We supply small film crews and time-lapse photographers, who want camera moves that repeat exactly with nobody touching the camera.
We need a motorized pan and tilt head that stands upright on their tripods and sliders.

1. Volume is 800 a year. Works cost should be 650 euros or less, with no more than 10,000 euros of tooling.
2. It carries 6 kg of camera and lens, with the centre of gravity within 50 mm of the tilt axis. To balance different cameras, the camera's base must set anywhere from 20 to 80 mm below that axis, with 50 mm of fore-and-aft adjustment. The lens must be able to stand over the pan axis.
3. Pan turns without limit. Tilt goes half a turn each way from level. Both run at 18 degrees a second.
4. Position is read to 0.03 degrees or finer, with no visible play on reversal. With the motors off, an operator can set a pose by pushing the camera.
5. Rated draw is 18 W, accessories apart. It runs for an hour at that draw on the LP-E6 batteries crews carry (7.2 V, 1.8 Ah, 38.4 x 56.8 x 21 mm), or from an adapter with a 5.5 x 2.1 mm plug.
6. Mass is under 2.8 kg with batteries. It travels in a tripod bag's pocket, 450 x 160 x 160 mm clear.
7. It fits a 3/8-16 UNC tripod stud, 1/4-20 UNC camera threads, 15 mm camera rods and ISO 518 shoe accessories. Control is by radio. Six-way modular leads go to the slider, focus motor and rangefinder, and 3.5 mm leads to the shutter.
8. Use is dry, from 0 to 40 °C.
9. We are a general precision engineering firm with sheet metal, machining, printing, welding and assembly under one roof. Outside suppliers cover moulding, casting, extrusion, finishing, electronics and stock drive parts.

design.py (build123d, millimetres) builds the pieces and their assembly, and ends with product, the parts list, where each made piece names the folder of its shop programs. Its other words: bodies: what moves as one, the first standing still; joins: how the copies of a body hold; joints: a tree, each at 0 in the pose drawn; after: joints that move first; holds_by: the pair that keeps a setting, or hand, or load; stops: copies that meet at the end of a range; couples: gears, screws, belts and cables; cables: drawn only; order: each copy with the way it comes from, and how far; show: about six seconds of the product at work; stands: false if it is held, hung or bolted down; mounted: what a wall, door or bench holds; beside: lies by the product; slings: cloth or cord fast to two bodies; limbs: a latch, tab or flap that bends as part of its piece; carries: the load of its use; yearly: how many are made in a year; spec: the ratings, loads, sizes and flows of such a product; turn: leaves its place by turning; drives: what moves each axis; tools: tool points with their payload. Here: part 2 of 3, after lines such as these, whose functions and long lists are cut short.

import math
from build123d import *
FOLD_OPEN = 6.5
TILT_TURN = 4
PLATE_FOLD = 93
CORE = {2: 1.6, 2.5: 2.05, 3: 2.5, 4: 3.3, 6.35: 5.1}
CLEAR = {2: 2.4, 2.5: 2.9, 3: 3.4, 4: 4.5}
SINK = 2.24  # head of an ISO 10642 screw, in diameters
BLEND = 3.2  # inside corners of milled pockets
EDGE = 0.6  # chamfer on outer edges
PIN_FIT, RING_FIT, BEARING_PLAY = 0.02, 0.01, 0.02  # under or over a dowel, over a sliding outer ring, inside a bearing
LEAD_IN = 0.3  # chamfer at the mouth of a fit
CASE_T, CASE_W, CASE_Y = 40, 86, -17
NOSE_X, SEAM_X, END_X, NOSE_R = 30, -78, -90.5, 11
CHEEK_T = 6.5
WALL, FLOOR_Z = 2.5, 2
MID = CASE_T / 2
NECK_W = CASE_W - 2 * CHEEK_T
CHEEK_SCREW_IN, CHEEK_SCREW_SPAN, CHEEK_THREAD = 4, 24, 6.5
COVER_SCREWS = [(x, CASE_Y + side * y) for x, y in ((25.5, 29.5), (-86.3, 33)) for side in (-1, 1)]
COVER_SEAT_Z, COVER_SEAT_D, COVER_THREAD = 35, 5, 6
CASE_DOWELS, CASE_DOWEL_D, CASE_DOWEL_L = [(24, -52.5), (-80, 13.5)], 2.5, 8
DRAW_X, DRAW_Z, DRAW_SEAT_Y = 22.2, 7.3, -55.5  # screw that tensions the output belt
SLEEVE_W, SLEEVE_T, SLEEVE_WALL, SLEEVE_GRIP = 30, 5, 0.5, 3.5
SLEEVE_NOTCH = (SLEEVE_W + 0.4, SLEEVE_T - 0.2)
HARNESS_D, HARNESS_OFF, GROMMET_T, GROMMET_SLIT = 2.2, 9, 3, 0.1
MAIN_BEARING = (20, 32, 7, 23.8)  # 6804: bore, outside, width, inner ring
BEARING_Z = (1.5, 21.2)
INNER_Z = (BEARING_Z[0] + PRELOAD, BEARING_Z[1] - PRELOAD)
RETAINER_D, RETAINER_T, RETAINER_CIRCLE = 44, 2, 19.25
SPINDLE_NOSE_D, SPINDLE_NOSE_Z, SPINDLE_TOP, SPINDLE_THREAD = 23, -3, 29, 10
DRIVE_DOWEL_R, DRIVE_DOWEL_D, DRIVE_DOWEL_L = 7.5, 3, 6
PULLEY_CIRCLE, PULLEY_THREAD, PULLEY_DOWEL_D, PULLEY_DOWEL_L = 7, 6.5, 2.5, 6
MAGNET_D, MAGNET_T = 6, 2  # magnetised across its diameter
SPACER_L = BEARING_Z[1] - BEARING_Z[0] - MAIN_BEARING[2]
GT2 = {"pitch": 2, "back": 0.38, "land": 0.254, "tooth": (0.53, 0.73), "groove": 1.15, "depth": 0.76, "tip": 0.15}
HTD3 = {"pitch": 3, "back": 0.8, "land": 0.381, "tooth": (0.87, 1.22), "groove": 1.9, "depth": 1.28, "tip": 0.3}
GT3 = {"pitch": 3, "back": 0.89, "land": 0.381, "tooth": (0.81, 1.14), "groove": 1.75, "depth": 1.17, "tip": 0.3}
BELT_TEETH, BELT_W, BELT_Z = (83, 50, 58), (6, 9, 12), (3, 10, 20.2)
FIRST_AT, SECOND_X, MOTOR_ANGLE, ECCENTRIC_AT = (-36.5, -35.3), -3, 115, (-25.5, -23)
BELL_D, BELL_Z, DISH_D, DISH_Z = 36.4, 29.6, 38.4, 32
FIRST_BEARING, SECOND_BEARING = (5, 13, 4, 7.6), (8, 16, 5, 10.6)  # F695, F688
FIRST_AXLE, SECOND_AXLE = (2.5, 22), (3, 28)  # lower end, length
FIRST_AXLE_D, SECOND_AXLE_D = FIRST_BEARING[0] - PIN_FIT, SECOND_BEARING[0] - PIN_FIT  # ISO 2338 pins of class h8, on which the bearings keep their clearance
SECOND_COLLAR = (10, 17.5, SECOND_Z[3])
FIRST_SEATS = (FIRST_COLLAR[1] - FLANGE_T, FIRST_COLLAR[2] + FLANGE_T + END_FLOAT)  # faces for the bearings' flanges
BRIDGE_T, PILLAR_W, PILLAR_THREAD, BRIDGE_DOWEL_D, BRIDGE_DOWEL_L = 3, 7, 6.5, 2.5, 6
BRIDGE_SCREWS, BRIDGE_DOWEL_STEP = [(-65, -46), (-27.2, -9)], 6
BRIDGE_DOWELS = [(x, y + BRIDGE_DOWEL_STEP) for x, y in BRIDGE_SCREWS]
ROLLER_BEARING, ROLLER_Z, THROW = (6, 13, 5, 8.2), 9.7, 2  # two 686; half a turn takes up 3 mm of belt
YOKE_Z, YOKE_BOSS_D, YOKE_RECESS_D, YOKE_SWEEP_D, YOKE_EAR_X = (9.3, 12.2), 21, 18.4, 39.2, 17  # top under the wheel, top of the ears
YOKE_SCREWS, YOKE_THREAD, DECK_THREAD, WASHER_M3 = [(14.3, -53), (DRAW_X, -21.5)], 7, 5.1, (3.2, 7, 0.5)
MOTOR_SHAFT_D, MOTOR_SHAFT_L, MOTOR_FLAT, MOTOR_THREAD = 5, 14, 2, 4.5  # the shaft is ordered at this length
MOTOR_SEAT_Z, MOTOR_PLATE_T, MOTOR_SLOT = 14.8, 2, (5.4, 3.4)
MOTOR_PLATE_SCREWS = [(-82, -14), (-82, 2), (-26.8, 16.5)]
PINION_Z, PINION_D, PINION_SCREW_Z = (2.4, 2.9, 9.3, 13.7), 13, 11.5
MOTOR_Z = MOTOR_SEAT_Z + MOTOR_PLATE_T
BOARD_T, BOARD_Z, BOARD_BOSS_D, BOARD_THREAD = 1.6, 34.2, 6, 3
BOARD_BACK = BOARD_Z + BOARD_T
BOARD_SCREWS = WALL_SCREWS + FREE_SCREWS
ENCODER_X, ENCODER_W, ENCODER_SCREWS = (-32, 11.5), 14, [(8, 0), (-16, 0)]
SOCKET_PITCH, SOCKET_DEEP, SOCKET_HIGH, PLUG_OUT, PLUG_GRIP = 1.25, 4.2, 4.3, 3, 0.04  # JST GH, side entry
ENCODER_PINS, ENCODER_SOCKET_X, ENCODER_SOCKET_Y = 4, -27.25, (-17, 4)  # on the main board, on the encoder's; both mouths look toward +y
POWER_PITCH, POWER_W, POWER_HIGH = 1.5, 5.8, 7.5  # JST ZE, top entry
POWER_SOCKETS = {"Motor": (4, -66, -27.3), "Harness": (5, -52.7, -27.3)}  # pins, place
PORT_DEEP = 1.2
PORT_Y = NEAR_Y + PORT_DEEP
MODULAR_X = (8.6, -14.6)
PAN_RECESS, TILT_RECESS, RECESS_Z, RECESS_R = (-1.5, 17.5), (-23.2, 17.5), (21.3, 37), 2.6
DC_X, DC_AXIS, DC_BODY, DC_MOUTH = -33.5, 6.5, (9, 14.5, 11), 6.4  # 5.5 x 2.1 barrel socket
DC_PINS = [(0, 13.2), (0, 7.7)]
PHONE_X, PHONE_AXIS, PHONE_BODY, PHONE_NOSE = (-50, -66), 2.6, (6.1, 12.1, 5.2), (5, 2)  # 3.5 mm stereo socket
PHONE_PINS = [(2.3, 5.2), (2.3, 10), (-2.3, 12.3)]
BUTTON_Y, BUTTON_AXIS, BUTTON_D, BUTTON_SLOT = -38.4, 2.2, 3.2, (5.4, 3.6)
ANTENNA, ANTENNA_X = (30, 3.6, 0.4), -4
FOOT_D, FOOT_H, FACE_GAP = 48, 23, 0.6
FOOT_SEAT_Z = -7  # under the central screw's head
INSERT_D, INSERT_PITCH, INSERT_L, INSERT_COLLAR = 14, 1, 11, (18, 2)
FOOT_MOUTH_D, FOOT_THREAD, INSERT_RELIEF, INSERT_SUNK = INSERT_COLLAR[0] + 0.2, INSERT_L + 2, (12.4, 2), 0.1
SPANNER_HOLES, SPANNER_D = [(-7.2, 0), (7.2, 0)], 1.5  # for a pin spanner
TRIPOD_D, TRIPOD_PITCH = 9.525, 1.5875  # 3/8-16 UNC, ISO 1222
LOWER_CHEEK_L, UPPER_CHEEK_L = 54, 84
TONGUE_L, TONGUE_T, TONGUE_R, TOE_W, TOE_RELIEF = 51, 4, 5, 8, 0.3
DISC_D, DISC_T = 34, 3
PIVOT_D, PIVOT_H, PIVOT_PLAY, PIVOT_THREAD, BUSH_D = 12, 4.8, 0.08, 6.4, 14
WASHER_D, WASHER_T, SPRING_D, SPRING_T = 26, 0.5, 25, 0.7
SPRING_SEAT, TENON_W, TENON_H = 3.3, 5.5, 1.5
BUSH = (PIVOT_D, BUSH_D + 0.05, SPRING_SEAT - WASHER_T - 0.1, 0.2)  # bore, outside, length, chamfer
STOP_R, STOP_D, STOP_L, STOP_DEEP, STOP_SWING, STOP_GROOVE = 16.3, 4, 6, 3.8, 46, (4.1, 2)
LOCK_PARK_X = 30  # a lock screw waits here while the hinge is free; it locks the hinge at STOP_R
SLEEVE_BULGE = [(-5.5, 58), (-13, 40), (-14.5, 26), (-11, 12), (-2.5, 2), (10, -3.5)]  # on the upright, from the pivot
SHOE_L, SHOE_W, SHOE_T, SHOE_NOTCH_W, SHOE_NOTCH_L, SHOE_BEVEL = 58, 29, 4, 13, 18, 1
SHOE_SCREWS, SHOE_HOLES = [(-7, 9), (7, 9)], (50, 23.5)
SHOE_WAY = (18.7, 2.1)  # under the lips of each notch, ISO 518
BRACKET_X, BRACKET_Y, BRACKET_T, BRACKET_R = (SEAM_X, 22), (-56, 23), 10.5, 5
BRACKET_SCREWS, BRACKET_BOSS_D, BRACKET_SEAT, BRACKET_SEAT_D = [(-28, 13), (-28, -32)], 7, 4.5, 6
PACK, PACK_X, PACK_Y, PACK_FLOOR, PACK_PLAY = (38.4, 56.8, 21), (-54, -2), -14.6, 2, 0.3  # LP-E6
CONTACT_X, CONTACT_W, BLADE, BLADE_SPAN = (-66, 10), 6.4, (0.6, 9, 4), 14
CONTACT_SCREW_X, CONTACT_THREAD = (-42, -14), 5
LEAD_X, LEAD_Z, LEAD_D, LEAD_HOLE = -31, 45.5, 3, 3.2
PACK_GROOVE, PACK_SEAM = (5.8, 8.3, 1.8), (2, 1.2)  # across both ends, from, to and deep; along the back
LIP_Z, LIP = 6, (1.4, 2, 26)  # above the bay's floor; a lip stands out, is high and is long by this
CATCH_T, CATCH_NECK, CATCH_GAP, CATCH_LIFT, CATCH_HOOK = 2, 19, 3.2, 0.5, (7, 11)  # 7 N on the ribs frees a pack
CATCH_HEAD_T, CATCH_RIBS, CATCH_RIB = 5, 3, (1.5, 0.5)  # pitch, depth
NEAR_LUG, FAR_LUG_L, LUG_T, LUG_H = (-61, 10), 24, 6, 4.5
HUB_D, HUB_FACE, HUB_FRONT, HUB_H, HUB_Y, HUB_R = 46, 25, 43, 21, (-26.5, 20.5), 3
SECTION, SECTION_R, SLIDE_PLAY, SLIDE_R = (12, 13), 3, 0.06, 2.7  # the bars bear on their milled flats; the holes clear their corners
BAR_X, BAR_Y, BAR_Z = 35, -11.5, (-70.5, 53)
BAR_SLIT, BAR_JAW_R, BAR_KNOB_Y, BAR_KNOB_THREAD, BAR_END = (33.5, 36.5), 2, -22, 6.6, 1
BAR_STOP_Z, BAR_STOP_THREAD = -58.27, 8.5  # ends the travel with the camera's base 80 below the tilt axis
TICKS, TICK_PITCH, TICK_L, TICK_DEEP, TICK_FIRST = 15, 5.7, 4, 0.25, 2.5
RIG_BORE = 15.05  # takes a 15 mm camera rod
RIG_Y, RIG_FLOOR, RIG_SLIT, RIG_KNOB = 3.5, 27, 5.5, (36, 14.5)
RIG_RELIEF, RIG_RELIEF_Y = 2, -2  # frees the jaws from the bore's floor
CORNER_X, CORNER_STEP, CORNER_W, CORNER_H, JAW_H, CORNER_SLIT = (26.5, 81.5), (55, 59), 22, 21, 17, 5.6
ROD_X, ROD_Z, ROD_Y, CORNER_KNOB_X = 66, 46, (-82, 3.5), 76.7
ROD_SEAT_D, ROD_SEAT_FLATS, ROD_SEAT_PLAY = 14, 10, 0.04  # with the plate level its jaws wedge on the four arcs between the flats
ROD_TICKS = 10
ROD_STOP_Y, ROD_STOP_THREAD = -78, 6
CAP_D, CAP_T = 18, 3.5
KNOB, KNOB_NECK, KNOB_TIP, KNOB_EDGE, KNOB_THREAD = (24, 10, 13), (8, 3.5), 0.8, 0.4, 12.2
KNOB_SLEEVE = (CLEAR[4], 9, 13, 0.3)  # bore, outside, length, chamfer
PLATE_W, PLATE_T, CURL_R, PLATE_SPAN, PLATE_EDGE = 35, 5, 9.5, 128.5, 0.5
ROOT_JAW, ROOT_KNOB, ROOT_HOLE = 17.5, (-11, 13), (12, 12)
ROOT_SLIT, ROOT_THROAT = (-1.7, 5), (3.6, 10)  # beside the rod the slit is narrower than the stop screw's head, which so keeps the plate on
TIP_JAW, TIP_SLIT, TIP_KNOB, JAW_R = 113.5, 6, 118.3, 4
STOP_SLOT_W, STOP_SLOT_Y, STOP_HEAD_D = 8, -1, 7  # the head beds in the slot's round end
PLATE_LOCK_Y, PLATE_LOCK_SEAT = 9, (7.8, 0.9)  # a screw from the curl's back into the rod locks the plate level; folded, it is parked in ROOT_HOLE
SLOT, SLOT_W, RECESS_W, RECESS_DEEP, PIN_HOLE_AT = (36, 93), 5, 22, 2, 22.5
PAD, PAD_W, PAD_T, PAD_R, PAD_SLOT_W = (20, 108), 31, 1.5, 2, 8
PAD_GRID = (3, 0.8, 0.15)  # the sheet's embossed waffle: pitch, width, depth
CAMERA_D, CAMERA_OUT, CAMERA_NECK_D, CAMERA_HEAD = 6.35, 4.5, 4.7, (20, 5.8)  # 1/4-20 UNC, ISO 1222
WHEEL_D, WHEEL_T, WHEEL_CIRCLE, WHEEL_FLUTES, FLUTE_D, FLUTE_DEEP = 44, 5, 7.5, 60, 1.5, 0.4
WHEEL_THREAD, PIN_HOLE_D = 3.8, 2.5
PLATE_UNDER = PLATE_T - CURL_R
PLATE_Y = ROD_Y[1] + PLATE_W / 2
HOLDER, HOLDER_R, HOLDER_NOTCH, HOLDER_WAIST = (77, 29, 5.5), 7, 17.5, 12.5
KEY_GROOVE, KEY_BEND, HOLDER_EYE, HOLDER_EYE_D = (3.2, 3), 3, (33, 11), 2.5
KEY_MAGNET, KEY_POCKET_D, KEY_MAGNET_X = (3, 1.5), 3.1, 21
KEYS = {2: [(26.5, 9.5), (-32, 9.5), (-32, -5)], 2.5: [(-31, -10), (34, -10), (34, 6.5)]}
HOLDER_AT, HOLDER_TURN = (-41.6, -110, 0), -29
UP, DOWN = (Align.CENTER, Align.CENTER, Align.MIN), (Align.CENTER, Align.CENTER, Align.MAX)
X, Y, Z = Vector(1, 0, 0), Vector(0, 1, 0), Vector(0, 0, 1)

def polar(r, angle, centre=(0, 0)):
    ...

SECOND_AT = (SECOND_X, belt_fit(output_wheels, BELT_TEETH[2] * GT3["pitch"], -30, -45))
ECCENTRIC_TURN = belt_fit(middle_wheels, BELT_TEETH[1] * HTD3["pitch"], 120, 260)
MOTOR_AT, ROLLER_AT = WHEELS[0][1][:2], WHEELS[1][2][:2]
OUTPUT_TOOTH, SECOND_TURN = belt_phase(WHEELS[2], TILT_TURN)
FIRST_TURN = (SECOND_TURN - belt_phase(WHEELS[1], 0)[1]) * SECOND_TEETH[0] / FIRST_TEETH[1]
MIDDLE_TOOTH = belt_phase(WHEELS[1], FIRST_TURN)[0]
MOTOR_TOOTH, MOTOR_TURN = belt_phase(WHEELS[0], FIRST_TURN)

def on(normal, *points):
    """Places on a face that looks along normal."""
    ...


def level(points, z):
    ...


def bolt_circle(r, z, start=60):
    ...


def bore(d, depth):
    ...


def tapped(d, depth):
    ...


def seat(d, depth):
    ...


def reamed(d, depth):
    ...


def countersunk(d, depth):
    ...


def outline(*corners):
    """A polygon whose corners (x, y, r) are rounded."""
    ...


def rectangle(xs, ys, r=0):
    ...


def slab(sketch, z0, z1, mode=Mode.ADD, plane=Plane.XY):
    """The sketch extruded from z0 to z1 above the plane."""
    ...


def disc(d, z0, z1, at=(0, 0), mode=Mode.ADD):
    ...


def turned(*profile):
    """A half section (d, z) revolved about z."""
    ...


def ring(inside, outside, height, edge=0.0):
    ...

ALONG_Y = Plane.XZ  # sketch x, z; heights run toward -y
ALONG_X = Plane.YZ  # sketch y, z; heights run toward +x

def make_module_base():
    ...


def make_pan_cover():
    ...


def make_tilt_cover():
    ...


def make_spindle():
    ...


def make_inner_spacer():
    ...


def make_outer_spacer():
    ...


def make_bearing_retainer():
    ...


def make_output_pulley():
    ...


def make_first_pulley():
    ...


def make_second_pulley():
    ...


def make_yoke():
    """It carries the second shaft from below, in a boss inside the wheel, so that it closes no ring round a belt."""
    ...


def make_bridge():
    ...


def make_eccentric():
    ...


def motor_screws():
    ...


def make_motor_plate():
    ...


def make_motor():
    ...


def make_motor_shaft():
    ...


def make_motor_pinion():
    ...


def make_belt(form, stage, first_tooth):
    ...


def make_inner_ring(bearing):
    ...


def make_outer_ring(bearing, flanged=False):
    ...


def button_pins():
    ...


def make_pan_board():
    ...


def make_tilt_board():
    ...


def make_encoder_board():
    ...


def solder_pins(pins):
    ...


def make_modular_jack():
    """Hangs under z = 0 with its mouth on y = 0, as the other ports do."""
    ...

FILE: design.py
def make_dc_socket():
    w, length, h = DC_BODY
    with BuildPart() as part:
        slab(rectangle((-w / 2, w / 2), (WALL - PORT_DEEP, length)), -h, 0)
        with on(-Y, (0, 0, -DC_AXIS)):
            bore(DC_MOUTH, 10.8)
        with on(-Y, (0, 10.8, -DC_AXIS)):
            Cylinder(1, 8.5, align=UP)
        solder_pins(DC_PINS)
    return part.part


def make_phone_socket():
    w, length, h = PHONE_BODY
    with BuildPart() as part:
        slab(rectangle((-w / 2, w / 2), (PHONE_NOSE[1], PHONE_NOSE[1] + length)), -h, 0)
        with on(-Y, (0, 0, -PHONE_AXIS)):
            Cylinder(PHONE_NOSE[0] / 2, PHONE_NOSE[1], align=DOWN)
            bore(3.6, length + 1)
        solder_pins(PHONE_PINS)
    return part.part


def make_power_button():
    with BuildPart() as part:
        slab(rectangle((3.2, 9.2), (-3.5, 3.5)), -2 * BUTTON_AXIS, 0)
        with on(-X, (3.2, 0, -BUTTON_AXIS)):
            Cylinder(BUTTON_D / 2, 3.8, align=UP)
        solder_pins([(x - END_X, y - BUTTON_Y) for x, y in button_pins()])
    return part.part


ENCODER_SOCKET_W = (ENCODER_PINS - 1) * SOCKET_PITCH + 4.5


def make_encoder_socket():
    """Hangs under z = 0 with its mouth toward +y."""
    with BuildPart() as part:
        Box(ENCODER_SOCKET_W, SOCKET_DEEP, SOCKET_HIGH, align=DOWN)
        with Locations((0, 0.7, -SOCKET_HIGH / 2)):
            Box(ENCODER_SOCKET_W - 1.6, SOCKET_DEEP, SOCKET_HIGH - 1.4, mode=Mode.SUBTRACT)
    return part.part


def make_encoder_plug():
    with BuildPart() as part:
        with Locations((0, 0.7 - SOCKET_DEEP / 2, -SOCKET_HIGH / 2)):
            Box(ENCODER_SOCKET_W - 1.6 + PLUG_GRIP, SOCKET_DEEP - 0.7 + PLUG_OUT, SOCKET_HIGH - 1.4, align=(Align.CENTER, Align.MIN, Align.CENTER))
    return part.part


def power_socket_l(name):
    return (POWER_SOCKETS[name][0] - 1) * POWER_PITCH + 6


def make_power_socket(name):
    """Hangs under z = 0 with its mouth downward, where a finger reaches it in the open cover."""
    with BuildPart() as part:
        Box(power_socket_l(name), POWER_W, POWER_HIGH, align=DOWN)
        with Locations((0, 0, -2)):
            Box(power_socket_l(name) - 1.6, POWER_W - 1.4, POWER_HIGH, align=DOWN, mode=Mode.SUBTRACT)
    return part.part


def make_power_plug(name):
    with BuildPart() as part:
        with Locations((0, 0, -2)):
            Box(power_socket_l(name) - 1.6 + PLUG_GRIP, POWER_W - 1.4, POWER_HIGH - 2 + PLUG_OUT, align=DOWN)
    return part.part


def make_antenna():
    with BuildPart() as part:
        Box(*ANTENNA, align=UP)
    return part.part


def make_dc_plug():
    """The barrel points along +y from y = 0, the ribbed tail along -x."""
    with BuildPart() as part:
        with on(-Y, (0, 0, 0)):
            Cylinder(4.75, 14, align=UP)
            fillet(part.edges().group_by(Axis.Y)[0], 2)
            Cylinder(2.75, 10.5, align=DOWN)
        with on(Y, (0, 10.5, 0)):
            bore(2 - PLUG_GRIP, 9)
        with on(-X, (0, -9.5, 0)):
            Cylinder(3.6, 9, align=UP)
            Cylinder(2.4, 21, align=UP)
            for k in range(5):
                with Locations((0, 0, 10 + 2.4 * k)):
                    Cylinder(3.5 - 0.1 * k, 1.4, align=UP)
    return part.part


# ---------------------------------------------------------------- Foot
def spindle_socket():
    """The recess that the spindle's nose enters"""
    seat(SPINDLE_NOSE_D, -SPINDLE_NOSE_Z - FACE_GAP)


def make_foot():
    low = -FOOT_H
    with BuildPart() as part:
        disc(FOOT_D, low, -FACE_GAP)
        chamfer(part.edges().filter_by(GeomType.CIRCLE), EDGE)
        with Locations((0, 0, -FACE_GAP)):
            spindle_socket()
        with Locations((DRIVE_DOWEL_R, 0, SPINDLE_NOSE_Z)):
            reamed(DRIVE_DOWEL_D + PIN_FIT, DRIVE_DOWEL_L / 2)
        with on(-Z, (0, 0, low)):
            bore(FOOT_MOUTH_D, INSERT_COLLAR[1])
            bore(INSERT_D, FOOT_THREAD)
            bore(INSERT_D - INSERT_PITCH, FOOT_H + FOOT_SEAT_Z)
            bore(CLEAR[4], FOOT_H)
    return part.part


def make_foot_insert():
    (d, t), (neck, long) = INSERT_COLLAR, INSERT_RELIEF
    with BuildPart() as part:
        turned((TRIPOD_D, INSERT_SUNK), (d, INSERT_SUNK), (d, t), (neck, t), (neck, t + long), (INSERT_D, t + long), (INSERT_D, INSERT_L - EDGE), (INSERT_D - 2 * EDGE, INSERT_L), (TRIPOD_D, INSERT_L))
        with Locations(*level(SPANNER_HOLES, t)):
            bore(SPANNER_D, t)
    return part.part


# ---------------------------------------------------------------- Hinge
def cheek_screws(length):
    return [(length - CHEEK_SCREW_IN, side * CHEEK_SCREW_SPAN / 2, -CHEEK_T) for side in (-1, 1)]


def stop_holes():
    return [polar(STOP_R, side * (180 - STOP_SWING)) for side in (1, -1)]


def round_end(length, r=0):
    with BuildSketch() as sketch:
        add(outline((0, -MID), (length, -MID, r), (length, MID, r), (0, MID)) if r else rectangle((0, length), (-MID, MID)))
        Circle(MID)
    return sketch.sketch


def make_lower_cheek():
    with BuildPart() as part:
        slab(round_end(LOWER_CHEEK_L), -CHEEK_T, 0)
        chamfer(part.edges().group_by(Axis.Z)[0].filter_by_position(Axis.X, -MID, LOWER_CHEEK_L - 1), EDGE)
        disc(PIVOT_D - PIVOT_PLAY, 0, PIVOT_H)
        chamfer(part.edges().group_by(Axis.Z)[-1], LEAD_IN)
        with Locations((0, 0, PIVOT_H)):
            Box(2 * PIVOT_D, TENON_W, TENON_H, align=DOWN, mode=Mode.SUBTRACT)
        with Locations((0, 0, PIVOT_H - TENON_H)):
            tapped(3, PIVOT_THREAD)
        with Locations(*level(stop_holes(), 0)):
            reamed(STOP_D - PIN_FIT, STOP_DEEP)
        with on(-Z, (STOP_R, 0, -CHEEK_T)):  # thread for the lock screw, empty as drawn
            bore(CORE[4], CHEEK_T)
        with on(-Z, (LOCK_PARK_X, 0, -CHEEK_T)):
            bore(4, CHEEK_T)
        with on(-Z, *cheek_screws(LOWER_CHEEK_L)):
            countersunk(3, CHEEK_T)
    return part.part


def make_upper_cheek():
    heel, toe = MID + TOE_RELIEF, MID - TOE_W
    plate = outline((MID, -MID), (UPPER_CHEEK_L, -MID), (UPPER_CHEEK_L, MID), (MID, MID), (MID, toe), (heel, toe - 2), (heel, 2 - toe), (MID, -toe))
    with BuildPart() as part:
        slab(plate, -CHEEK_T, 0)
        chamfer(part.edges().group_by(Axis.Z)[0].filter_by(Axis.X), EDGE)
        slab(round_end(TONGUE_L, TONGUE_R), WASHER_T, WASHER_T + TONGUE_T)
        slab(round_end(TONGUE_L, TONGUE_R) & plate, 0, WASHER_T)
        with Locations((0, 0, WASHER_T + TONGUE_T)):
            bore(WASHER_D + 0.4, WASHER_T + TONGUE_T - SPRING_SEAT)
        with on(-Z, (0, 0, WASHER_T)):
            seat(BUSH_D, TONGUE_T)
        with BuildSketch(Plane.XY.offset(WASHER_T)):
            SlotArc(CenterArc((0, 0), STOP_R, -STOP_SWING, 2 * STOP_SWING, mode=Mode.PRIVATE), STOP_GROOVE[0])
        extrude(amount=STOP_GROOVE[1], dir=Z, mode=Mode.SUBTRACT)
        with on(-Z, (0, STOP_R, WASHER_T), (0, -STOP_R, WASHER_T)):  # for the lock screw, on either side
            bore(CLEAR[4], TONGUE_T)
        with on(-Z, *cheek_screws(UPPER_CHEEK_L)):
            countersunk(3, CHEEK_T)
    return part.part


def make_hinge_disc():
    with BuildPart() as part:
        disc(DISC_D, 0, DISC_T)
        chamfer(part.edges().group_by(Axis.Z)[-1], EDGE)
        with BuildSketch():
            Circle(PIVOT_D / 2 - 0.1)
            Rectangle(PIVOT_D, TENON_W - 0.06, mode=Mode.INTERSECT)
        extrude(amount=0.1 - TENON_H)
        with Locations((0, 0, DISC_T)):
            countersunk(3, DISC_T + TENON_H)
    return part.part


def make_hinge_bush():
    return ring(*BUSH)


def make_friction_washer():
    return ring(PIVOT_D + 0.3, WASHER_D, WASHER_T)


def make_disc_spring():
    """As fitted: pressed 0.6 down from its free height of 1.6."""
    high = PIVOT_H - SPRING_SEAT - WASHER_T
    with BuildPart() as part:
        turned((SPRING_D, 0), (SPRING_D, SPRING_T), (PIVOT_D + 0.2, high), (PIVOT_D + 0.2, high - SPRING_T))
    return part.part


def sleeve_points():
    """The sleeve's middle line from the tilt module to the pan module, about the pivot."""
    lean = Rot(0, -FOLD_OPEN, 0)
    top, end = UPPER_CHEEK_L + END_X - SEAM_X, LOWER_CHEEK_L + END_X - SEAM_X
    upright = [(0, top + SLEEVE_GRIP), (0, top - 1), *SLEEVE_BULGE]
    return [(lean * Pos(x, 0, z)).position for x, z in upright] + [Vector(end - 1, 0, 0), Vector(end + SLEEVE_GRIP, 0, 0)]


def sleeve_spline():
    points = sleeve_points()
    return Edge.make_spline(points[1:-1], tangents=[(points[1] - points[0]).normalized(), X])


def make_cable_sleeve():
    points = sleeve_points()
    with BuildPart() as part:
        with BuildSketch(Plane(origin=points[0], x_dir=Y, z_dir=points[1] - points[0])):
            SlotOverall(SLEEVE_W, SLEEVE_T)
            SlotOverall(SLEEVE_W - 2 * SLEEVE_WALL, SLEEVE_T - 2 * SLEEVE_WALL, mode=Mode.SUBTRACT)
        sweep(path=Wire([Edge.make_line(*points[:2]), sleeve_spline(), Edge.make_line(*points[-2:])]))
    return part.part


GROMMET = (SLEEVE_W - 2 * SLEEVE_WALL, SLEEVE_NOTCH[1])


def make_harness_grommet():
    """Fills the sleeve's end, and is slit to take the ready-made harness. The housing's halves squeeze it by a fifth"""
    with BuildPart() as part:
        with BuildSketch():
            SlotOverall(*GROMMET)
            with Locations((-HARNESS_OFF, 0)):
                Circle(HARNESS_D / 2, mode=Mode.SUBTRACT)
                Rectangle(GROMMET_SLIT, GROMMET[1], align=(Align.CENTER, Align.MIN), mode=Mode.SUBTRACT)
        extrude(amount=GROMMET_T)
    return part.part


# ---------------------------------------------------------------- Shoe and battery bracket
def make_accessory_shoe():
    with BuildPart() as part:
        with BuildSketch():
            RectangleRounded(SHOE_L, SHOE_W, 2.5)
            with GridLocations(SHOE_L, 0, 2, 1):
                SlotOverall(2 * SHOE_NOTCH_L, SHOE_NOTCH_W, mode=Mode.SUBTRACT)
        extrude(amount=SHOE_T)
        chamfer(part.edges().group_by(Axis.Z)[-1], SHOE_BEVEL)
        with BuildSketch():
            with GridLocations(SHOE_L, 0, 2, 1):
                RectangleRounded(2 * SHOE_NOTCH_L, SHOE_WAY[0], RECESS_R)
        extrude(amount=SHOE_WAY[1], mode=Mode.SUBTRACT)
        with Locations((0, 0, SHOE_T)):
            with Locations(*SHOE_SCREWS):
                countersunk(2.5, SHOE_T)
            with GridLocations(*SHOE_HOLES, 2, 2):
                bore(2.5, SHOE_T)
    return part.part


BAY_Y = (PACK_Y - PACK[1] / 2 - PACK_PLAY, PACK_Y + PACK[1] / 2 + PACK_PLAY)
BAY_Z, BRACKET_TOP = CASE_T + PACK_FLOOR, CASE_T + BRACKET_T
BLADES = [(x + side * BLADE_SPAN / 2, BAY_Y[0], BAY_Z + 0.5) for x in PACK_X for side in (-1, 1)]
CONTACT_SCREWS = [(x, BAY_Y[0] - CONTACT_W / 2) for x in CONTACT_SCREW_X]
LEAD_GRIP = (LEAD_X, (BRACKET_Y[0] + BAY_Y[0] - CONTACT_W) / 2)

LUG_TOP, HOOK_Z = BRACKET_TOP + LUG_H, (BAY_Z + LIP_Z, BAY_Z + LIP_Z + LIP[1])
CATCHES = list(zip(PACK_X, (1, -1)))  # each catch's bay, and the way from its head to its root
CATCH_HEAD = FAR_LUG_L / 2
RIB_Y = [BAY_Y[1] + CATCH_HEAD_T / 2 + (k - (CATCH_RIBS - 1) / 2) * CATCH_RIB[0] for k in range(CATCH_RIBS)]


def catch_plan(x, way, *corners):
    """An outline in a catch's own places: from its bay's middle toward its root, and out from the bay's end."""
    return outline(*[(x + way * u, BAY_Y[1] + v, *r) for u, v, *r in corners[::way]])


def make_battery_bracket():
    half, plan = PACK[0] / 2 + PACK_PLAY, rectangle(BRACKET_X, BRACKET_Y, BRACKET_R)
    with BuildPart() as part:
        slab(plan, CASE_T, BRACKET_TOP)
        slab(rectangle((NEAR_LUG[0] - NEAR_LUG[1] / 2, NEAR_LUG[0] + NEAR_LUG[1] / 2), (BRACKET_Y[0], BRACKET_Y[0] + LUG_T), 1.5), BRACKET_TOP, LUG_TOP)
        for (x, way), end in zip(CATCHES, BRACKET_X):
            slab(plan & rectangle(sorted((end, x + way * CATCH_HEAD)), (BAY_Y[1], BRACKET_Y[1])), BRACKET_TOP, LUG_TOP)
            slab(rectangle((x - half, x + half), BAY_Y, RECESS_R), BAY_Z, BRACKET_TOP, Mode.SUBTRACT)
        for x, way in CATCHES:  # two slots free a spring arm in each bay's end wall, with a ribbed head and a hook
            gap, r, out, tip = CATCH_GAP, CATCH_GAP / 2 - 0.05, BRACKET_Y[1] - BAY_Y[1], -CATCH_HEAD
            slab(catch_plan(x, way, (tip - gap, -gap, r), (CATCH_NECK, -gap, r), (CATCH_NECK, 0, r), (tip, 0), (tip, CATCH_HEAD_T), (0, CATCH_HEAD_T), (0, out), (tip - gap, out)), CASE_T, LUG_TOP, Mode.SUBTRACT)
            slab(catch_plan(x, way, (0, CATCH_T, r), (CATCH_NECK, CATCH_T, r), (CATCH_NECK, CATCH_T + gap, r), (gap, CATCH_T + gap), (gap, out), (0, out)), CASE_T, LUG_TOP, Mode.SUBTRACT)
            slab(catch_plan(x, way, (0, 0), (CATCH_NECK, 0), (CATCH_NECK, CATCH_T + r), (0, CATCH_T + r)), BRACKET_TOP, LUG_TOP, Mode.SUBTRACT)
            slab(catch_plan(x, way, (tip - gap, -gap, r), (CATCH_NECK, -gap, r), (CATCH_NECK, CATCH_T + gap, r), (gap, CATCH_T + gap), (gap, out), (tip - gap, out)), CASE_T, CASE_T + CATCH_LIFT, Mode.SUBTRACT)
            slab(catch_plan(x, way, (tip, -LIP[0]), (tip + CATCH_HOOK[0], -LIP[0]), (tip + CATCH_HOOK[1], 0), (tip, 0)), *HOOK_Z)
            ends = sorted((x, x + way * tip))
            slab(outline((BAY_Y[1], HOOK_Z[1]), (BAY_Y[1] - LIP[0], HOOK_Z[1]), (BAY_Y[1] - LIP[0], HOOK_Z[1] - LIP[0])), *ends, Mode.SUBTRACT, ALONG_X)
            for y in RIB_Y:
                slab(outline((y - CATCH_RIB[1], LUG_TOP), (y, LUG_TOP - CATCH_RIB[1]), (y + CATCH_RIB[1], LUG_TOP)), *ends, Mode.SUBTRACT, ALONG_X)
        slab(rectangle(CONTACT_X, (BAY_Y[0] - CONTACT_W, BAY_Y[0] + 2 * RECESS_R), RECESS_R), BAY_Z, BRACKET_TOP, Mode.SUBTRACT)
        with on(-Y, (LEAD_X, BRACKET_Y[0], LEAD_Z)):
            bore(LEAD_HOLE, BAY_Y[0] - BRACKET_Y[0])
        with on(-Z, (*LEAD_GRIP, CASE_T)):  # a set screw relieves the lead
            bore(3, LEAD_Z - CASE_T)
        with Locations(*level(BRACKET_SCREWS, BRACKET_TOP)):
            bore(BRACKET_SEAT_D, BRACKET_T - BRACKET_SEAT)
            bore(CLEAR[3], BRACKET_T)
        with on(-Z, *level(CONTACT_SCREWS, CASE_T)):
            countersunk(2, PACK_FLOOR)
    return part.part


def make_battery_contacts():
    with BuildPart() as part:
        slab(rectangle((CONTACT_X[0] + 0.1, CONTACT_X[1] - 0.1), (BAY_Y[0] - CONTACT_W, BAY_Y[0]), RECESS_R), BAY_Z, HOOK_Z[1])
        for x in PACK_X:  # a pack's toe goes under these lips
            slab(rectangle((x - LIP[2] / 2, x + LIP[2] / 2), (BAY_Y[0], BAY_Y[0] + LIP[0])), *HOOK_Z)
        with on(-Z, *level(CONTACT_SCREWS, BAY_Z)):
            bore(2, CONTACT_THREAD)
        with Locations(*BLADES):
            Box(BLADE[0] - PLUG_GRIP, *BLADE[1:], align=UP, mode=Mode.SUBTRACT)
    return part.part


def make_contact_blade():
    with BuildPart() as part:
        Box(*BLADE, align=UP)
    return part.part


def make_battery():
    with BuildPart() as part:
        slab(rectangle((-PACK[0] / 2, PACK[0] / 2), (-PACK[1] / 2, PACK[1] / 2), 3), 0, PACK[2])
        slab(outline((-PACK[0] / 2, 0), (PACK[0] / 2, 0), (PACK[0] / 2, PACK[2], 8), (-PACK[0] / 2, PACK[2], 8)), -PACK[1], PACK[1], Mode.INTERSECT, ALONG_Y)
        with Locations(*[(side * BLADE_SPAN / 2, -PACK[1] / 2, 0) for side in (-1, 1)]):
            Box(BLADE[0], BLADE[1], BLADE[2] + 1, align=UP, mode=Mode.SUBTRACT)
        with BuildSketch(Plane.XY.offset(PACK_GROOVE[0])):
            with GridLocations(0, PACK[1], 1, 2):
                Rectangle(PACK[0], 2 * PACK_GROOVE[2])
        extrude(amount=PACK_GROOVE[1] - PACK_GROOVE[0], mode=Mode.SUBTRACT)
        with Locations((0, 0, PACK[2])):
            Box(PACK_SEAM[0], PACK[1], PACK_SEAM[1], align=DOWN, mode=Mode.SUBTRACT)
    return part.part


# ---------------------------------------------------------------- Cradle
def section(play=0.0):
    with BuildSketch() as sketch:
        RectangleRounded(SECTION[0] + play, SECTION[1] + play, SLIDE_R if play else SECTION_R)
    return sketch.sketch


HUB_BACK = MID + FACE_GAP


def make_tilt_hub():
    with BuildPart() as part:
        with on(X, (HUB_BACK, 0, 0)):
            Cylinder(HUB_D / 2, HUB_FACE - HUB_BACK, align=UP)
        slab(outline((HUB_FACE, HUB_Y[0]), (HUB_FRONT, HUB_Y[0], HUB_R), (HUB_FRONT, HUB_Y[1], HUB_R), (HUB_FACE, HUB_Y[1])), -HUB_H / 2, HUB_H / 2)
        with on(-X, (HUB_BACK, 0, 0)):
            spindle_socket()
            bore(CLEAR[4], RIG_FLOOR - HUB_BACK)
        with on(-X, (MID - SPINDLE_NOSE_Z, 0, DRIVE_DOWEL_R)):
            reamed(DRIVE_DOWEL_D + PIN_FIT, DRIVE_DOWEL_L / 2)
        # clamp for the height bar
        slab(Pos(BAR_X, BAR_Y) * section(SLIDE_PLAY), -HUB_H / 2, HUB_H / 2, Mode.SUBTRACT)
        slab(rectangle(BAR_SLIT, (HUB_Y[0], BAR_Y)), -HUB_H / 2, HUB_H / 2, Mode.SUBTRACT)
        fillet(part.edges().filter_by(Axis.Z).group_by(Axis.Y)[0].filter_by_position(Axis.X, BAR_SLIT[0] - 0.1, BAR_SLIT[1] + 0.1), BAR_JAW_R)
        with on(X, (HUB_FRONT, BAR_KNOB_Y, 0)):
            bore(CLEAR[4], HUB_FRONT - BAR_SLIT[0])
        with on(X, (BAR_SLIT[0], BAR_KNOB_Y, 0)):
            tapped(4, BAR_KNOB_THREAD)
        # clamp for an accessory rod
        with on(X, (HUB_FRONT, RIG_Y, 0)):
            seat(RIG_BORE, HUB_FRONT - RIG_FLOOR)
        slab(rectangle((RIG_FLOOR, HUB_FRONT), (RIG_Y, HUB_Y[1])), -RIG_SLIT / 2, RIG_SLIT / 2, Mode.SUBTRACT)
        slab(rectangle((RIG_FLOOR, RIG_FLOOR + RIG_RELIEF), (RIG_RELIEF_Y, HUB_Y[1])), -HUB_H / 2, HUB_H / 2, Mode.SUBTRACT)
        with on(-Z, (*RIG_KNOB, -HUB_H / 2)):
            bore(CLEAR[4], HUB_H / 2)
            bore(4, HUB_H)
    return part.part


def tick_places(start, count):
    return [start + k * TICK_PITCH for k in range(count)]


def ticks(plane, places):
    """Vee grooves across a flat; the plane's x runs along the scale and its z out of the flat."""
    for s in places:
        slab(outline((s - TICK_DEEP, 0), (s + TICK_DEEP, 0), (s, -TICK_DEEP)), -TICK_L / 2, TICK_L / 2, Mode.SUBTRACT, Plane(origin=plane.origin, x_dir=plane.x_dir, z_dir=-plane.y_dir))
        with Locations(plane), Locations((s, -TICK_L / 2), (s, TICK_L / 2)):
            Cone(0, TICK_DEEP, TICK_DEEP, align=DOWN, mode=Mode.SUBTRACT)


def make_height_bar():
    with BuildPart() as part:
        slab(section(), *BAR_Z)
        chamfer(part.edges().group_by(Axis.Z)[0], BAR_END)
        ticks(Plane(origin=(0, -SECTION[1] / 2, 0), x_dir=Z, z_dir=-Y), tick_places(BAR_Z[0] + TICK_FIRST, TICKS))
        with on(-Y, (0, -SECTION[1] / 2, ROD_Z)):
            bore(4, SECTION[1])
        with on(Y, (0, SECTION[1] / 2, BAR_STOP_Z)):
            tapped(3, BAR_STOP_THREAD)
    return part.part


def make_corner_clamp():
    (x0, x1), (step0, step1), low, high = CORNER_X, CORNER_STEP, ROD_Z - CORNER_H / 2, ROD_Z + CORNER_H / 2
    side = [(x0, CORNER_H / 2, 1), (step0, CORNER_H / 2, 2), (step1, JAW_H / 2, 5.5), (x1, JAW_H / 2, 0.8)]
    with BuildPart() as part:
        with BuildSketch(ALONG_Y.offset(-BAR_Y)):
            with Locations((0, ROD_Z)):
                add(outline(*[(x, -z, r) for x, z, r in side], *side[::-1]))
            with Locations((ROD_X, ROD_Z)):
                add(section(SLIDE_PLAY), mode=Mode.SUBTRACT)
                Rectangle(x1, CORNER_SLIT, align=(Align.MIN, Align.CENTER), mode=Mode.SUBTRACT)
        extrude(amount=CORNER_W / 2, both=True)
        chamfer(part.edges().group_by(Axis.Y)[0] + part.edges().group_by(Axis.Y)[-1], EDGE)
        slab(Pos(BAR_X, BAR_Y) * section(SLIDE_PLAY), low, BAR_Z[1], Mode.SUBTRACT)
        with on(-Y, (BAR_X, BAR_Y - CORNER_W / 2, ROD_Z)):
            bore(CLEAR[4], CORNER_W / 2)
        with Locations((CORNER_KNOB_X, BAR_Y, high)):
            bore(CLEAR[4], CORNER_H / 2)
            bore(4, CORNER_H)
    return part.part


def make_corner_cap():
    with BuildPart() as part:
        disc(CAP_D, 0, CAP_T)
        chamfer(part.edges().group_by(Axis.Z)[-1], EDGE)
        with Locations((0, 0, CAP_T)):
            countersunk(4, CAP_T)
    return part.part


ROD_STOP_AT = PLATE_Y + STOP_SLOT_Y


def make_rod():
    end = ROD_Y[1] + PLATE_W
    with BuildPart() as part:
        slab(section(), -ROD_Y[1], -ROD_Y[0], plane=ALONG_Y)
        with on(Y, (0, ROD_Y[1], 0)):
            Cylinder((ROD_SEAT_D - ROD_SEAT_PLAY) / 2, PLATE_W, align=UP)
        chamfer(part.edges().group_by(Axis.Y)[-1] + part.edges().group_by(Axis.Y)[0], BAR_END)
        with BuildSketch(ALONG_Y.offset(-end)):
            Circle(ROD_SEAT_D)
            Rectangle(SECTION[0], ROD_SEAT_FLATS, mode=Mode.SUBTRACT)
        extrude(amount=PLATE_W, mode=Mode.SUBTRACT)
        ticks(Plane(origin=(0, 0, -SECTION[1] / 2), x_dir=Y, z_dir=-Z), tick_places(ROD_STOP_Y + TICK_PITCH, ROD_TICKS))
        with on(X, (SECTION[0] / 2, PLATE_Y + PLATE_LOCK_Y, 0)):  # thread for the lock screw, empty as drawn
            bore(CORE[4], SECTION[0])
        with on(X, (SECTION[0] / 2, ROD_STOP_AT, 0)):
            bore(4, SECTION[0])
        with on(-Z, (0, ROD_STOP_Y, -SECTION[1] / 2)):
            tapped(2.5, ROD_STOP_THREAD)
    return part.part


def slot(ends, width):
    """Along the plate's middle, for a sketch across x."""
    with BuildSketch() as sketch:
        with Locations((0, -sum(ends) / 2)):
            SlotCenterToCenter(ends[1] - ends[0], width, rotation=90)
    return sketch.sketch

def make_camera_plate():
    half = PLATE_W / 2
    with BuildPart() as part:
        with BuildSketch(ALONG_Y):
            with Locations((0, -PLATE_SPAN / 2)):
                SlotCenterToCenter(PLATE_SPAN, 2 * CURL_R, rotation=90)
            add(outline((ROOT_SLIT[0], 0), (ROOT_SLIT[0], -ROOT_JAW), (PLATE_UNDER, -ROOT_JAW - 3, 2 * BLEND), (PLATE_UNDER, -PLATE_SPAN), (TIP_SLIT, -PLATE_SPAN), (TIP_SLIT, -TIP_JAW),
                        (CURL_R, -TIP_JAW), (CURL_R, -ROOT_JAW), (ROOT_SLIT[1], -ROOT_JAW), (ROOT_SLIT[1], -ROOT_THROAT[1] - 3), (ROOT_THROAT[0], -ROOT_THROAT[1]), (ROOT_THROAT[0], 0)), mode=Mode.SUBTRACT)
            Circle(ROD_SEAT_D / 2, mode=Mode.SUBTRACT)
            with Locations((0, -PLATE_SPAN)):
                Circle(RIG_BORE / 2, mode=Mode.SUBTRACT)
        extrude(amount=half, both=True)
        chamfer(part.edges().group_by(Axis.Y)[0] + part.edges().group_by(Axis.Y)[-1], PLATE_EDGE)
        between = rectangle((-half, half), (-TIP_JAW - JAW_R, JAW_R - ROOT_JAW))
        slab(between - rectangle((-half, half), (-ROOT_JAW, 0), JAW_R) - rectangle((-half, half), (-PLATE_SPAN, -TIP_JAW), JAW_R), ROOT_SLIT[1], CURL_R, Mode.SUBTRACT, ALONG_X)
        with BuildSketch(Plane.XY.offset(CURL_R)):
            with Locations((CURL_R, STOP_SLOT_Y)):
                SlotOverall(2 * CURL_R + STOP_HEAD_D, STOP_SLOT_W)
        extrude(amount=-2 * CURL_R - ROOT_JAW, mode=Mode.SUBTRACT)
        slab(slot(SLOT, RECESS_W), PLATE_UNDER - RECESS_DEEP, PLATE_UNDER, Mode.SUBTRACT, ALONG_X)
        slab(slot(SLOT, SLOT_W), -CURL_R, PLATE_UNDER, Mode.SUBTRACT, ALONG_X)
        with on(X, (0, 0, -PIN_HOLE_AT)):
            bore(PIN_HOLE_D, CURL_R)
        with on(X, (CURL_R, ROOT_KNOB[0], -ROOT_KNOB[1]), (CURL_R, 0, -TIP_KNOB)):
            bore(CLEAR[4], CURL_R)
            bore(4, 2 * CURL_R)
        with on(X, (CURL_R, ROOT_HOLE[0], -ROOT_HOLE[1])):
            bore(4, CURL_R)
        with on(Z, (0, PLATE_LOCK_Y, CURL_R)):
            bore(*PLATE_LOCK_SEAT)
            bore(CLEAR[4], CURL_R / 2)
        with on(X, (PLATE_UNDER, 0, -SLOT[0])):  # the camera screw is screwed through here, and is captive then
            bore(CAMERA_D, PLATE_T)
    return part.part


def make_camera_pad():
    with BuildPart() as part:
        with BuildSketch():
            add(rectangle((-PAD_W / 2, PAD_W / 2), (-PAD[1], -PAD[0]), PAD_R))
            add(slot(SLOT, PAD_SLOT_W), mode=Mode.SUBTRACT)
        extrude(amount=PAD_T)
        pitch, wide, deep = PAD_GRID
        with BuildSketch():
            with Locations((0, -sum(PAD) / 2)):
                with GridLocations(pitch, 0, int(PAD_W / pitch) - 1, 1):
                    Rectangle(wide, PAD[1] - PAD[0])
                with GridLocations(0, pitch, 1, int((PAD[1] - PAD[0]) / pitch) - 1):
                    Rectangle(PAD_W, wide)
        extrude(amount=deep, mode=Mode.SUBTRACT)
    return part.part


CAMERA_NECK = PLATE_T - RECESS_DEEP + 0.5
CAMERA_TIP = -(PLATE_T - RECESS_DEEP + PAD_T + CAMERA_OUT)
CAMERA_POINT = [(CAMERA_D - 1.6, CAMERA_TIP), (CAMERA_D, CAMERA_TIP + 0.8)]


def make_camera_screw():
    d, t = CAMERA_HEAD
    with BuildPart() as part:
        turned((0, CAMERA_TIP), *CAMERA_POINT, (CAMERA_D, -CAMERA_NECK), (CAMERA_NECK_D, -CAMERA_NECK), (CAMERA_NECK_D, 0), (d, 0), (d, t), (0, t))
        with Locations(*bolt_circle(WHEEL_CIRCLE, t)):
            tapped(2, WHEEL_THREAD)
    return part.part


FLUTE_R = WHEEL_D / 2 + FLUTE_D / 2 - FLUTE_DEEP


def make_camera_wheel():
    with BuildPart() as part:
        disc(WHEEL_D, 0, WHEEL_T)
        chamfer(part.edges().filter_by(GeomType.CIRCLE), EDGE)
        with PolarLocations(FLUTE_R, WHEEL_FLUTES):
            Cylinder(FLUTE_D / 2, WHEEL_T, align=UP, mode=Mode.SUBTRACT)
        with Locations(*bolt_circle(WHEEL_CIRCLE, WHEEL_T)):
            countersunk(2, WHEEL_T)
    return part.part


def make_wing_knob():
    (long, wide, high), (d, neck) = KNOB, KNOB_NECK
    with BuildPart() as part:
        slab(outline((-long / 2, 0, KNOB_TIP), (0, -wide / 2, 3), (long / 2, 0, KNOB_TIP), (0, wide / 2, 3)), neck, neck + high)
        chamfer(part.edges().group_by(Axis.Z)[-1], KNOB_EDGE)
        disc(d, 0, neck)
        with on(-Z, (0, 0, 0)):
            tapped(4, KNOB_THREAD)
    return part.part


def make_knob_sleeve():
    return ring(*KNOB_SLEEVE)


# ---------------------------------------------------------------- Key holder
def key_path(size):
    with BuildLine() as path:
        FilletPolyline(*KEYS[size], radius=KEY_BEND)
    return path.wire()


def key_magnets():
    return [(math.copysign(KEY_MAGNET_X, corner[0]), corner[1]) for _, corner, _ in KEYS.values()]


KEY_FLOOR = HOLDER[2] - KEY_GROOVE[1]


def holder_plan():
    with BuildSketch() as sketch:
        RectangleRounded(*HOLDER[:2], HOLDER_R)
        with GridLocations(0, HOLDER_WAIST + 2 * HOLDER_NOTCH, 1, 2):
            Circle(HOLDER_NOTCH, mode=Mode.SUBTRACT)
    return sketch.sketch


def make_key_holder():
    with BuildPart() as part:
        slab(holder_plan(), 0, HOLDER[2])
        chamfer(part.edges().group_by(Axis.Z)[-1], EDGE)
        disc(HOLDER_EYE_D, 0, HOLDER[2], HOLDER_EYE, Mode.SUBTRACT)
        for size in KEYS:
            slab(Face(key_path(size).offset_2d(KEY_GROOVE[0] / 2)), KEY_FLOOR, HOLDER[2], Mode.SUBTRACT)
        with Locations(*level(key_magnets(), KEY_FLOOR)):
            bore(KEY_POCKET_D, KEY_MAGNET[1])
    return part.part


def make_hex_key(size):
    path = key_path(size)
    with BuildPart() as part:
        with BuildSketch(Plane(origin=path @ 0, x_dir=(path % 0).cross(Z), z_dir=path % 0)):
            RegularPolygon(size / 2, 6, major_radius=False)
        sweep(path=path)
    return part.part


# ---------------------------------------------------------------- Standard parts
def hex_socket(across, top, depth):
    with BuildSketch() as socket:
        RegularPolygon(across / 2, 6, major_radius=False)
    slab(socket.sketch, top - depth, top, Mode.SUBTRACT)


def screw_tip(d, length):
    return (0, -length), (0.8 * d, -length), (d, 0.1 * d - length)


def make_cap_screw(d, length):
    head, key = {2.5: (4.5, 2), 3: (5.5, 2.5), 4: (7, 3)}[d]
    with BuildPart() as part:
        turned(*screw_tip(d, length), (d, 0), (head, 0), (head, 0.9 * d), (head - 0.2 * d, d), (0, d))
        hex_socket(key, d, 0.55 * d)
    return part.part


def make_sunk_screw(d, length):
    with BuildPart() as part:
        turned(*screw_tip(d, length), (d, (1 - SINK) * d / 2), (SINK * d, 0), (0, 0))
        hex_socket({2: 1.3, 2.5: 1.5, 3: 2, 4: 2.5}[d], 0, 0.44 * d)
    return part.part


def make_button_screw(d, length):
    with BuildPart() as part:
        turned(*screw_tip(d, length), (d, 0), (1.9 * d, 0), (1.9 * d, 0.1 * d), (1.5 * d, 0.36 * d), (0.85 * d, 0.55 * d), (0, 0.55 * d))
        hex_socket({2.5: 1.5, 3: 2, 4: 2.5}[d], 0.55 * d, 0.35 * d)
    return part.part


def make_pan_screw(d, length):
    high = {2: 1.6, 2.5: 2.1}[d]
    with BuildPart() as part:
        turned(*screw_tip(d, length), (d, 0), (2 * d, 0), (2 * d, 0.45 * high), (1.2 * d, high), (0, high))
        with Locations(Location((0, 0, high)), Location((0, 0, high), 90)):
            Box(d, 0.22 * d, 0.6 * high, align=DOWN, mode=Mode.SUBTRACT)
    return part.part


def make_set_screw(d, length):
    with BuildPart() as part:
        turned(*screw_tip(d, length), (d, 0), (0, 0))
        hex_socket(d / 2, 0, 0.5 * d)
    return part.part


def make_stud(d, length):
    with BuildPart() as part:
        turned(*screw_tip(d, length), (d, 0), (0, 0))
    return part.part


def make_nut():
    with BuildPart() as part:
        with BuildSketch():
            RegularPolygon(3.5, 6, major_radius=False)
            Circle(2, mode=Mode.SUBTRACT)
        extrude(amount=3.2)
    return part.part


def make_pin(d, length):
    with BuildPart() as part:
        disc(d, 0, length)
        chamfer(part.edges().filter_by(GeomType.CIRCLE), 0.08 * d)
    return part.part


# ---------------------------------------------------------------- Frames
def facing(origin, normal, turn=0):
    """A place whose z looks along normal."""
    return Plane(origin=origin, z_dir=normal).location * Rot(0, 0, turn)


PAN = Pos(0, 0, FOOT_H)
PIVOT = PAN * Pos(SEAM_X - LOWER_CHEEK_L, 0, MID)
UPRIGHT = PIVOT * Rot(0, -FOLD_OPEN, 0)
TILT_HEIGHT = UPPER_CHEEK_L - SEAM_X
TILT = UPRIGHT * Pos(MID, 0, TILT_HEIGHT) * Rot(0, -90, 0)
MODULES = (PAN, TILT)
OUTPUTS = [m * Rot(0, 0, TILT_TURN) for m in MODULES]
FIRSTS = [m * Location((*FIRST_AT, 0), FIRST_TURN) for m in MODULES]
SECONDS = [m * Location((*SECOND_AT, 0), SECOND_TURN) for m in MODULES]
ROTORS = [m * Location((*MOTOR_AT, 0), MOTOR_TURN) for m in MODULES]
BOARDS = [m * Pos(0, 0, BOARD_BACK) * Rot(180, 0, 0) for m in MODULES]
LOWER_CHEEKS = [PIVOT * Pos(0, CASE_Y + side * NECK_W / 2, 0) * Rot(side * 90, 0, 0) for side in (-1, 1)]
UPPER_CHEEKS = [c * Rot(0, 0, side * (90 + FOLD_OPEN)) for c, side in zip(LOWER_CHEEKS, (-1, 1))]
SHOE = TILT * Plane(origin=(NOSE_X, CASE_Y, MID), x_dir=Y, z_dir=X).location
CRADLE = UPRIGHT * Pos(0, 0, TILT_HEIGHT) * Rot(-TILT_TURN, 0, 0)
ROD = CRADLE * Pos(ROD_X, 0, ROD_Z)
PLATE = ROD * Pos(0, PLATE_Y, 0) * Rot(0, PLATE_FOLD - 90, 0)
CAMERA_SCREW = PLATE * Pos(PLATE_UNDER - RECESS_DEEP, 0, -SLOT[1]) * Rot(0, 90, 0) * Rot(0, 0, 40)
WHEEL = CAMERA_SCREW * Pos(0, 0, CAMERA_HEAD[1])
CAP = CRADLE * facing((BAR_X, BAR_Y - CORNER_W / 2, ROD_Z), -Y)
KNOBS = {"height": CRADLE * Pos(HUB_FRONT, BAR_KNOB_Y, 0) * Rot(0, 90, 0) * Rot(0, 0, -42),
         "corner": CRADLE * Pos(CORNER_KNOB_X, BAR_Y, ROD_Z + JAW_H / 2) * Rot(0, 0, 43),
         "root": PLATE * Pos(CURL_R, ROOT_KNOB[0], -ROOT_KNOB[1]) * Rot(0, 90, 0) * Rot(0, 0, 35),
         "tip": PLATE * Pos(CURL_R, 0, -TIP_KNOB) * Rot(0, 90, 0) * Rot(0, 0, 12),
         "accessory": CRADLE * Pos(*RIG_KNOB, -HUB_H / 2 - KNOB_SLEEVE[2]) * Rot(180, 0, 0) * Rot(0, 0, -75)}
LOCKS = [PLATE * facing((CURL_R, ROOT_HOLE[0], -ROOT_HOLE[1]), X), *[c * facing((LOCK_PARK_X, 0, -CHEEK_T), -Z) for c in LOWER_CHEEKS]]  # parked
KEY_HOLDER = Location(HOLDER_AT, HOLDER_TURN)
DC_PLUG = TILT * Pos(DC_X, PORT_Y, BOARD_Z - DC_AXIS)


def both(piece, *places):
    """Copies at these places in the pan module, then in the tilt module."""
    return each(MODULES, piece, *places)


def each(frames, piece, *places):
    return [frame * (p if isinstance(p, Location) else Pos(*p)) * piece for frame in frames for p in places or [Location()]]


FIRST_BEARINGS = (Pos(*FIRST_AT, FIRST_AXLE[0]), facing((*FIRST_AT, sum(FIRST_AXLE)), -Z))  # flanges inward
SECOND_BEARINGS = (facing((*SECOND_AT, SECOND_AXLE[0] + SECOND_BEARING[2]), -Z), Pos(*SECOND_AT, SECOND_COLLAR[1] - SECOND_BEARING[2]))  # flanges outward
ROLLERS = [(*ROLLER_AT, ROLLER_Z + k * ROLLER_BEARING[2]) for k in range(2)]
ENCODER_SOCKETS = [(ENCODER_SOCKET_X, y, BOARD_Z) for y in ENCODER_SOCKET_Y]
MOTOR_SOCKET, HARNESS_SOCKET = ((x, y, BOARD_Z) for _, x, y in POWER_SOCKETS.values())

if __name__ == "__main__":
    knob = make_wing_knob()
    assembly = Compound(children=[
        OUTPUTS[0] * make_foot(),  # Foot-1
        Location() * make_foot_insert(),  # Foot insert-1
        *both(make_module_base()),  # Module base
        PAN * make_pan_cover(),  # Pan cover-1
        TILT * make_tilt_cover(),  # Tilt cover-1
        *both(make_cap_screw(2.5, 20), *level(COVER_SCREWS, COVER_SEAT_Z)),  # Cover screw
        *both(make_pin(CASE_DOWEL_D, CASE_DOWEL_L), *level(CASE_DOWELS, MID - CASE_DOWEL_L / 2)),  # Case dowel
        *each(OUTPUTS, make_spindle()),  # Spindle
        *both(make_inner_ring(MAIN_BEARING), *[(0, 0, z) for z in INNER_Z]),  # Main bearing inner
        *both(make_outer_ring(MAIN_BEARING), *[(0, 0, z) for z in BEARING_Z]),  # Main bearing outer
        *both(make_inner_spacer(), (0, 0, INNER_Z[0] + MAIN_BEARING[2])),  # Inner spacer
        *both(make_outer_spacer(), (0, 0, BEARING_Z[1] - SPACER_L)),  # Outer spacer
        *both(make_bearing_retainer()),  # Bearing retainer
        *both(make_sunk_screw(2, 6), *[facing(p, -Z) for p in bolt_circle(RETAINER_CIRCLE, 0)]),  # Retainer screw
        *each(OUTPUTS, make_pin(DRIVE_DOWEL_D, DRIVE_DOWEL_L), (DRIVE_DOWEL_R, 0, SPINDLE_NOSE_Z + 0.5 - DRIVE_DOWEL_L / 2)),  # Drive dowel
        *each(OUTPUTS, make_cap_screw(4, 12), facing((0, 0, FOOT_SEAT_Z), -Z)),  # Spindle screw
        *each(OUTPUTS, make_output_pulley()),  # Output pulley
        *each(OUTPUTS, make_sunk_screw(2.5, 8), *bolt_circle(PULLEY_CIRCLE, DISH_Z)),  # Pulley screw
        *each(OUTPUTS, make_pin(PULLEY_DOWEL_D, PULLEY_DOWEL_L), (PULLEY_CIRCLE, 0, SPINDLE_TOP + 2.5 - PULLEY_DOWEL_L)),  # Pulley dowel
        *each(OUTPUTS, make_pin(MAGNET_D, MAGNET_T), (0, 0, DISH_Z - MAGNET_T)),  # Encoder magnet
        *each(FIRSTS, make_first_pulley()),  # First pulley
        *each(SECONDS, make_second_pulley()),  # Second pulley
        *each(FIRSTS, make_pin(FIRST_AXLE_D, FIRST_AXLE[1]), (0, 0, FIRST_AXLE[0])),  # First axle
        *each(SECONDS, make_pin(SECOND_AXLE_D, SECOND_AXLE[1]), (0, 0, SECOND_AXLE[0])),  # Second axle
        *both(make_inner_ring(FIRST_BEARING), *FIRST_BEARINGS),  # Axle bearing inner
        *both(make_outer_ring(FIRST_BEARING, flanged=True), *FIRST_BEARINGS),  # Axle bearing outer
        *both(make_inner_ring(SECOND_BEARING), *SECOND_BEARINGS),  # Yoke bearing inner
        *both(make_outer_ring(SECOND_BEARING, flanged=True), *SECOND_BEARINGS),  # Yoke bearing outer
        *both(make_yoke()),  # Yoke
        *both(make_cap_screw(3, 10), *level(YOKE_SCREWS, YOKE_Z[1] + WASHER_M3[2])),  # Yoke screw
        *both(ring(*WASHER_M3), *level(YOKE_SCREWS, YOKE_Z[1])),  # Yoke washer
        *both(make_pan_screw(2.5, 20), facing((DRAW_X, DRAW_SEAT_Y, DRAW_Z), -Y)),  # Draw screw
        *both(make_bridge(), (0, 0, FIRST_SEATS[1])),  # Bridge
        *both(make_button_screw(3, 8), *level(BRIDGE_SCREWS, FIRST_SEATS[1] + BRIDGE_T)),  # Bridge screw
        *both(make_pin(BRIDGE_DOWEL_D, BRIDGE_DOWEL_L), *level(BRIDGE_DOWELS, FIRST_SEATS[1] + BRIDGE_T - 0.5 - BRIDGE_DOWEL_L)),  # Bridge dowel
        *both(make_eccentric(), Location((*ECCENTRIC_AT, 0), ECCENTRIC_TURN)),  # Eccentric
        *both(make_nut(), (*ECCENTRIC_AT, FIRST_SEATS[1] + BRIDGE_T)),  # Eccentric nut
        *both(make_inner_ring(ROLLER_BEARING), *ROLLERS),  # Roller bearing inner
        *both(make_outer_ring(ROLLER_BEARING), *ROLLERS),  # Roller bearing outer
        *both(make_motor_plate(), (0, 0, MOTOR_SEAT_Z)),  # Motor plate
        *both(make_button_screw(3, 6), *level(MOTOR_PLATE_SCREWS, MOTOR_Z)),  # Motor plate screw
        *both(make_motor(), (*MOTOR_AT, MOTOR_Z)),  # Motor
        *both(make_button_screw(3, 6), *[facing(p, -Z) for p in level(motor_screws(), MOTOR_SEAT_Z)]),  # Motor screw
        *each(ROTORS, make_motor_shaft(), (0, 0, MOTOR_Z)),  # Motor shaft
        *each(ROTORS, make_motor_pinion()),  # Motor pinion
        *each(ROTORS, make_set_screw(2.5, 4), facing((MOTOR_FLAT + 4, 0, PINION_SCREW_Z), X)),  # Pinion screw
        *both(make_belt(GT2, 0, MOTOR_TOOTH), (0, 0, BELT_Z[0])),  # Motor belt
        *both(make_belt(HTD3, 1, MIDDLE_TOOTH), (0, 0, BELT_Z[1])),  # Middle belt
        *both(make_belt(GT3, 2, OUTPUT_TOOTH), (0, 0, BELT_Z[2])),  # Output belt
        BOARDS[0] * make_pan_board(),  # Pan board-1
        BOARDS[1] * make_tilt_board(),  # Tilt board-1
        *each(BOARDS, make_encoder_board()),  # Encoder board
        *both(make_pan_screw(2, 4), *[facing(p, -Z) for p in level(BOARD_SCREWS + ENCODER_SCREWS, BOARD_Z)]),  # Board screw
        *both(make_power_socket("Motor"), MOTOR_SOCKET),  # Motor socket
        *both(make_power_plug("Motor"), MOTOR_SOCKET),  # Motor plug
        *both(make_power_socket("Harness"), HARNESS_SOCKET),  # Harness socket
        *both(make_power_plug("Harness"), HARNESS_SOCKET),  # Harness plug
        *both(make_encoder_socket(), *ENCODER_SOCKETS),  # Encoder socket
        *both(make_encoder_plug(), *ENCODER_SOCKETS),  # Encoder plug
        *each([PAN * Pos(MODULAR_X[0], 0, 0), *[TILT * Pos(x, 0, 0) for x in MODULAR_X]], make_modular_jack(), (0, PORT_Y, BOARD_Z)),  # Modular jack
        TILT * Pos(DC_X, PORT_Y, BOARD_Z) * make_dc_socket(),  # DC socket-1
        *each([TILT], make_phone_socket(), *[(x, PORT_Y, BOARD_Z) for x in PHONE_X]),  # Trigger socket
        TILT * Pos(END_X, BUTTON_Y, BOARD_Z) * make_power_button(),  # Power button-1
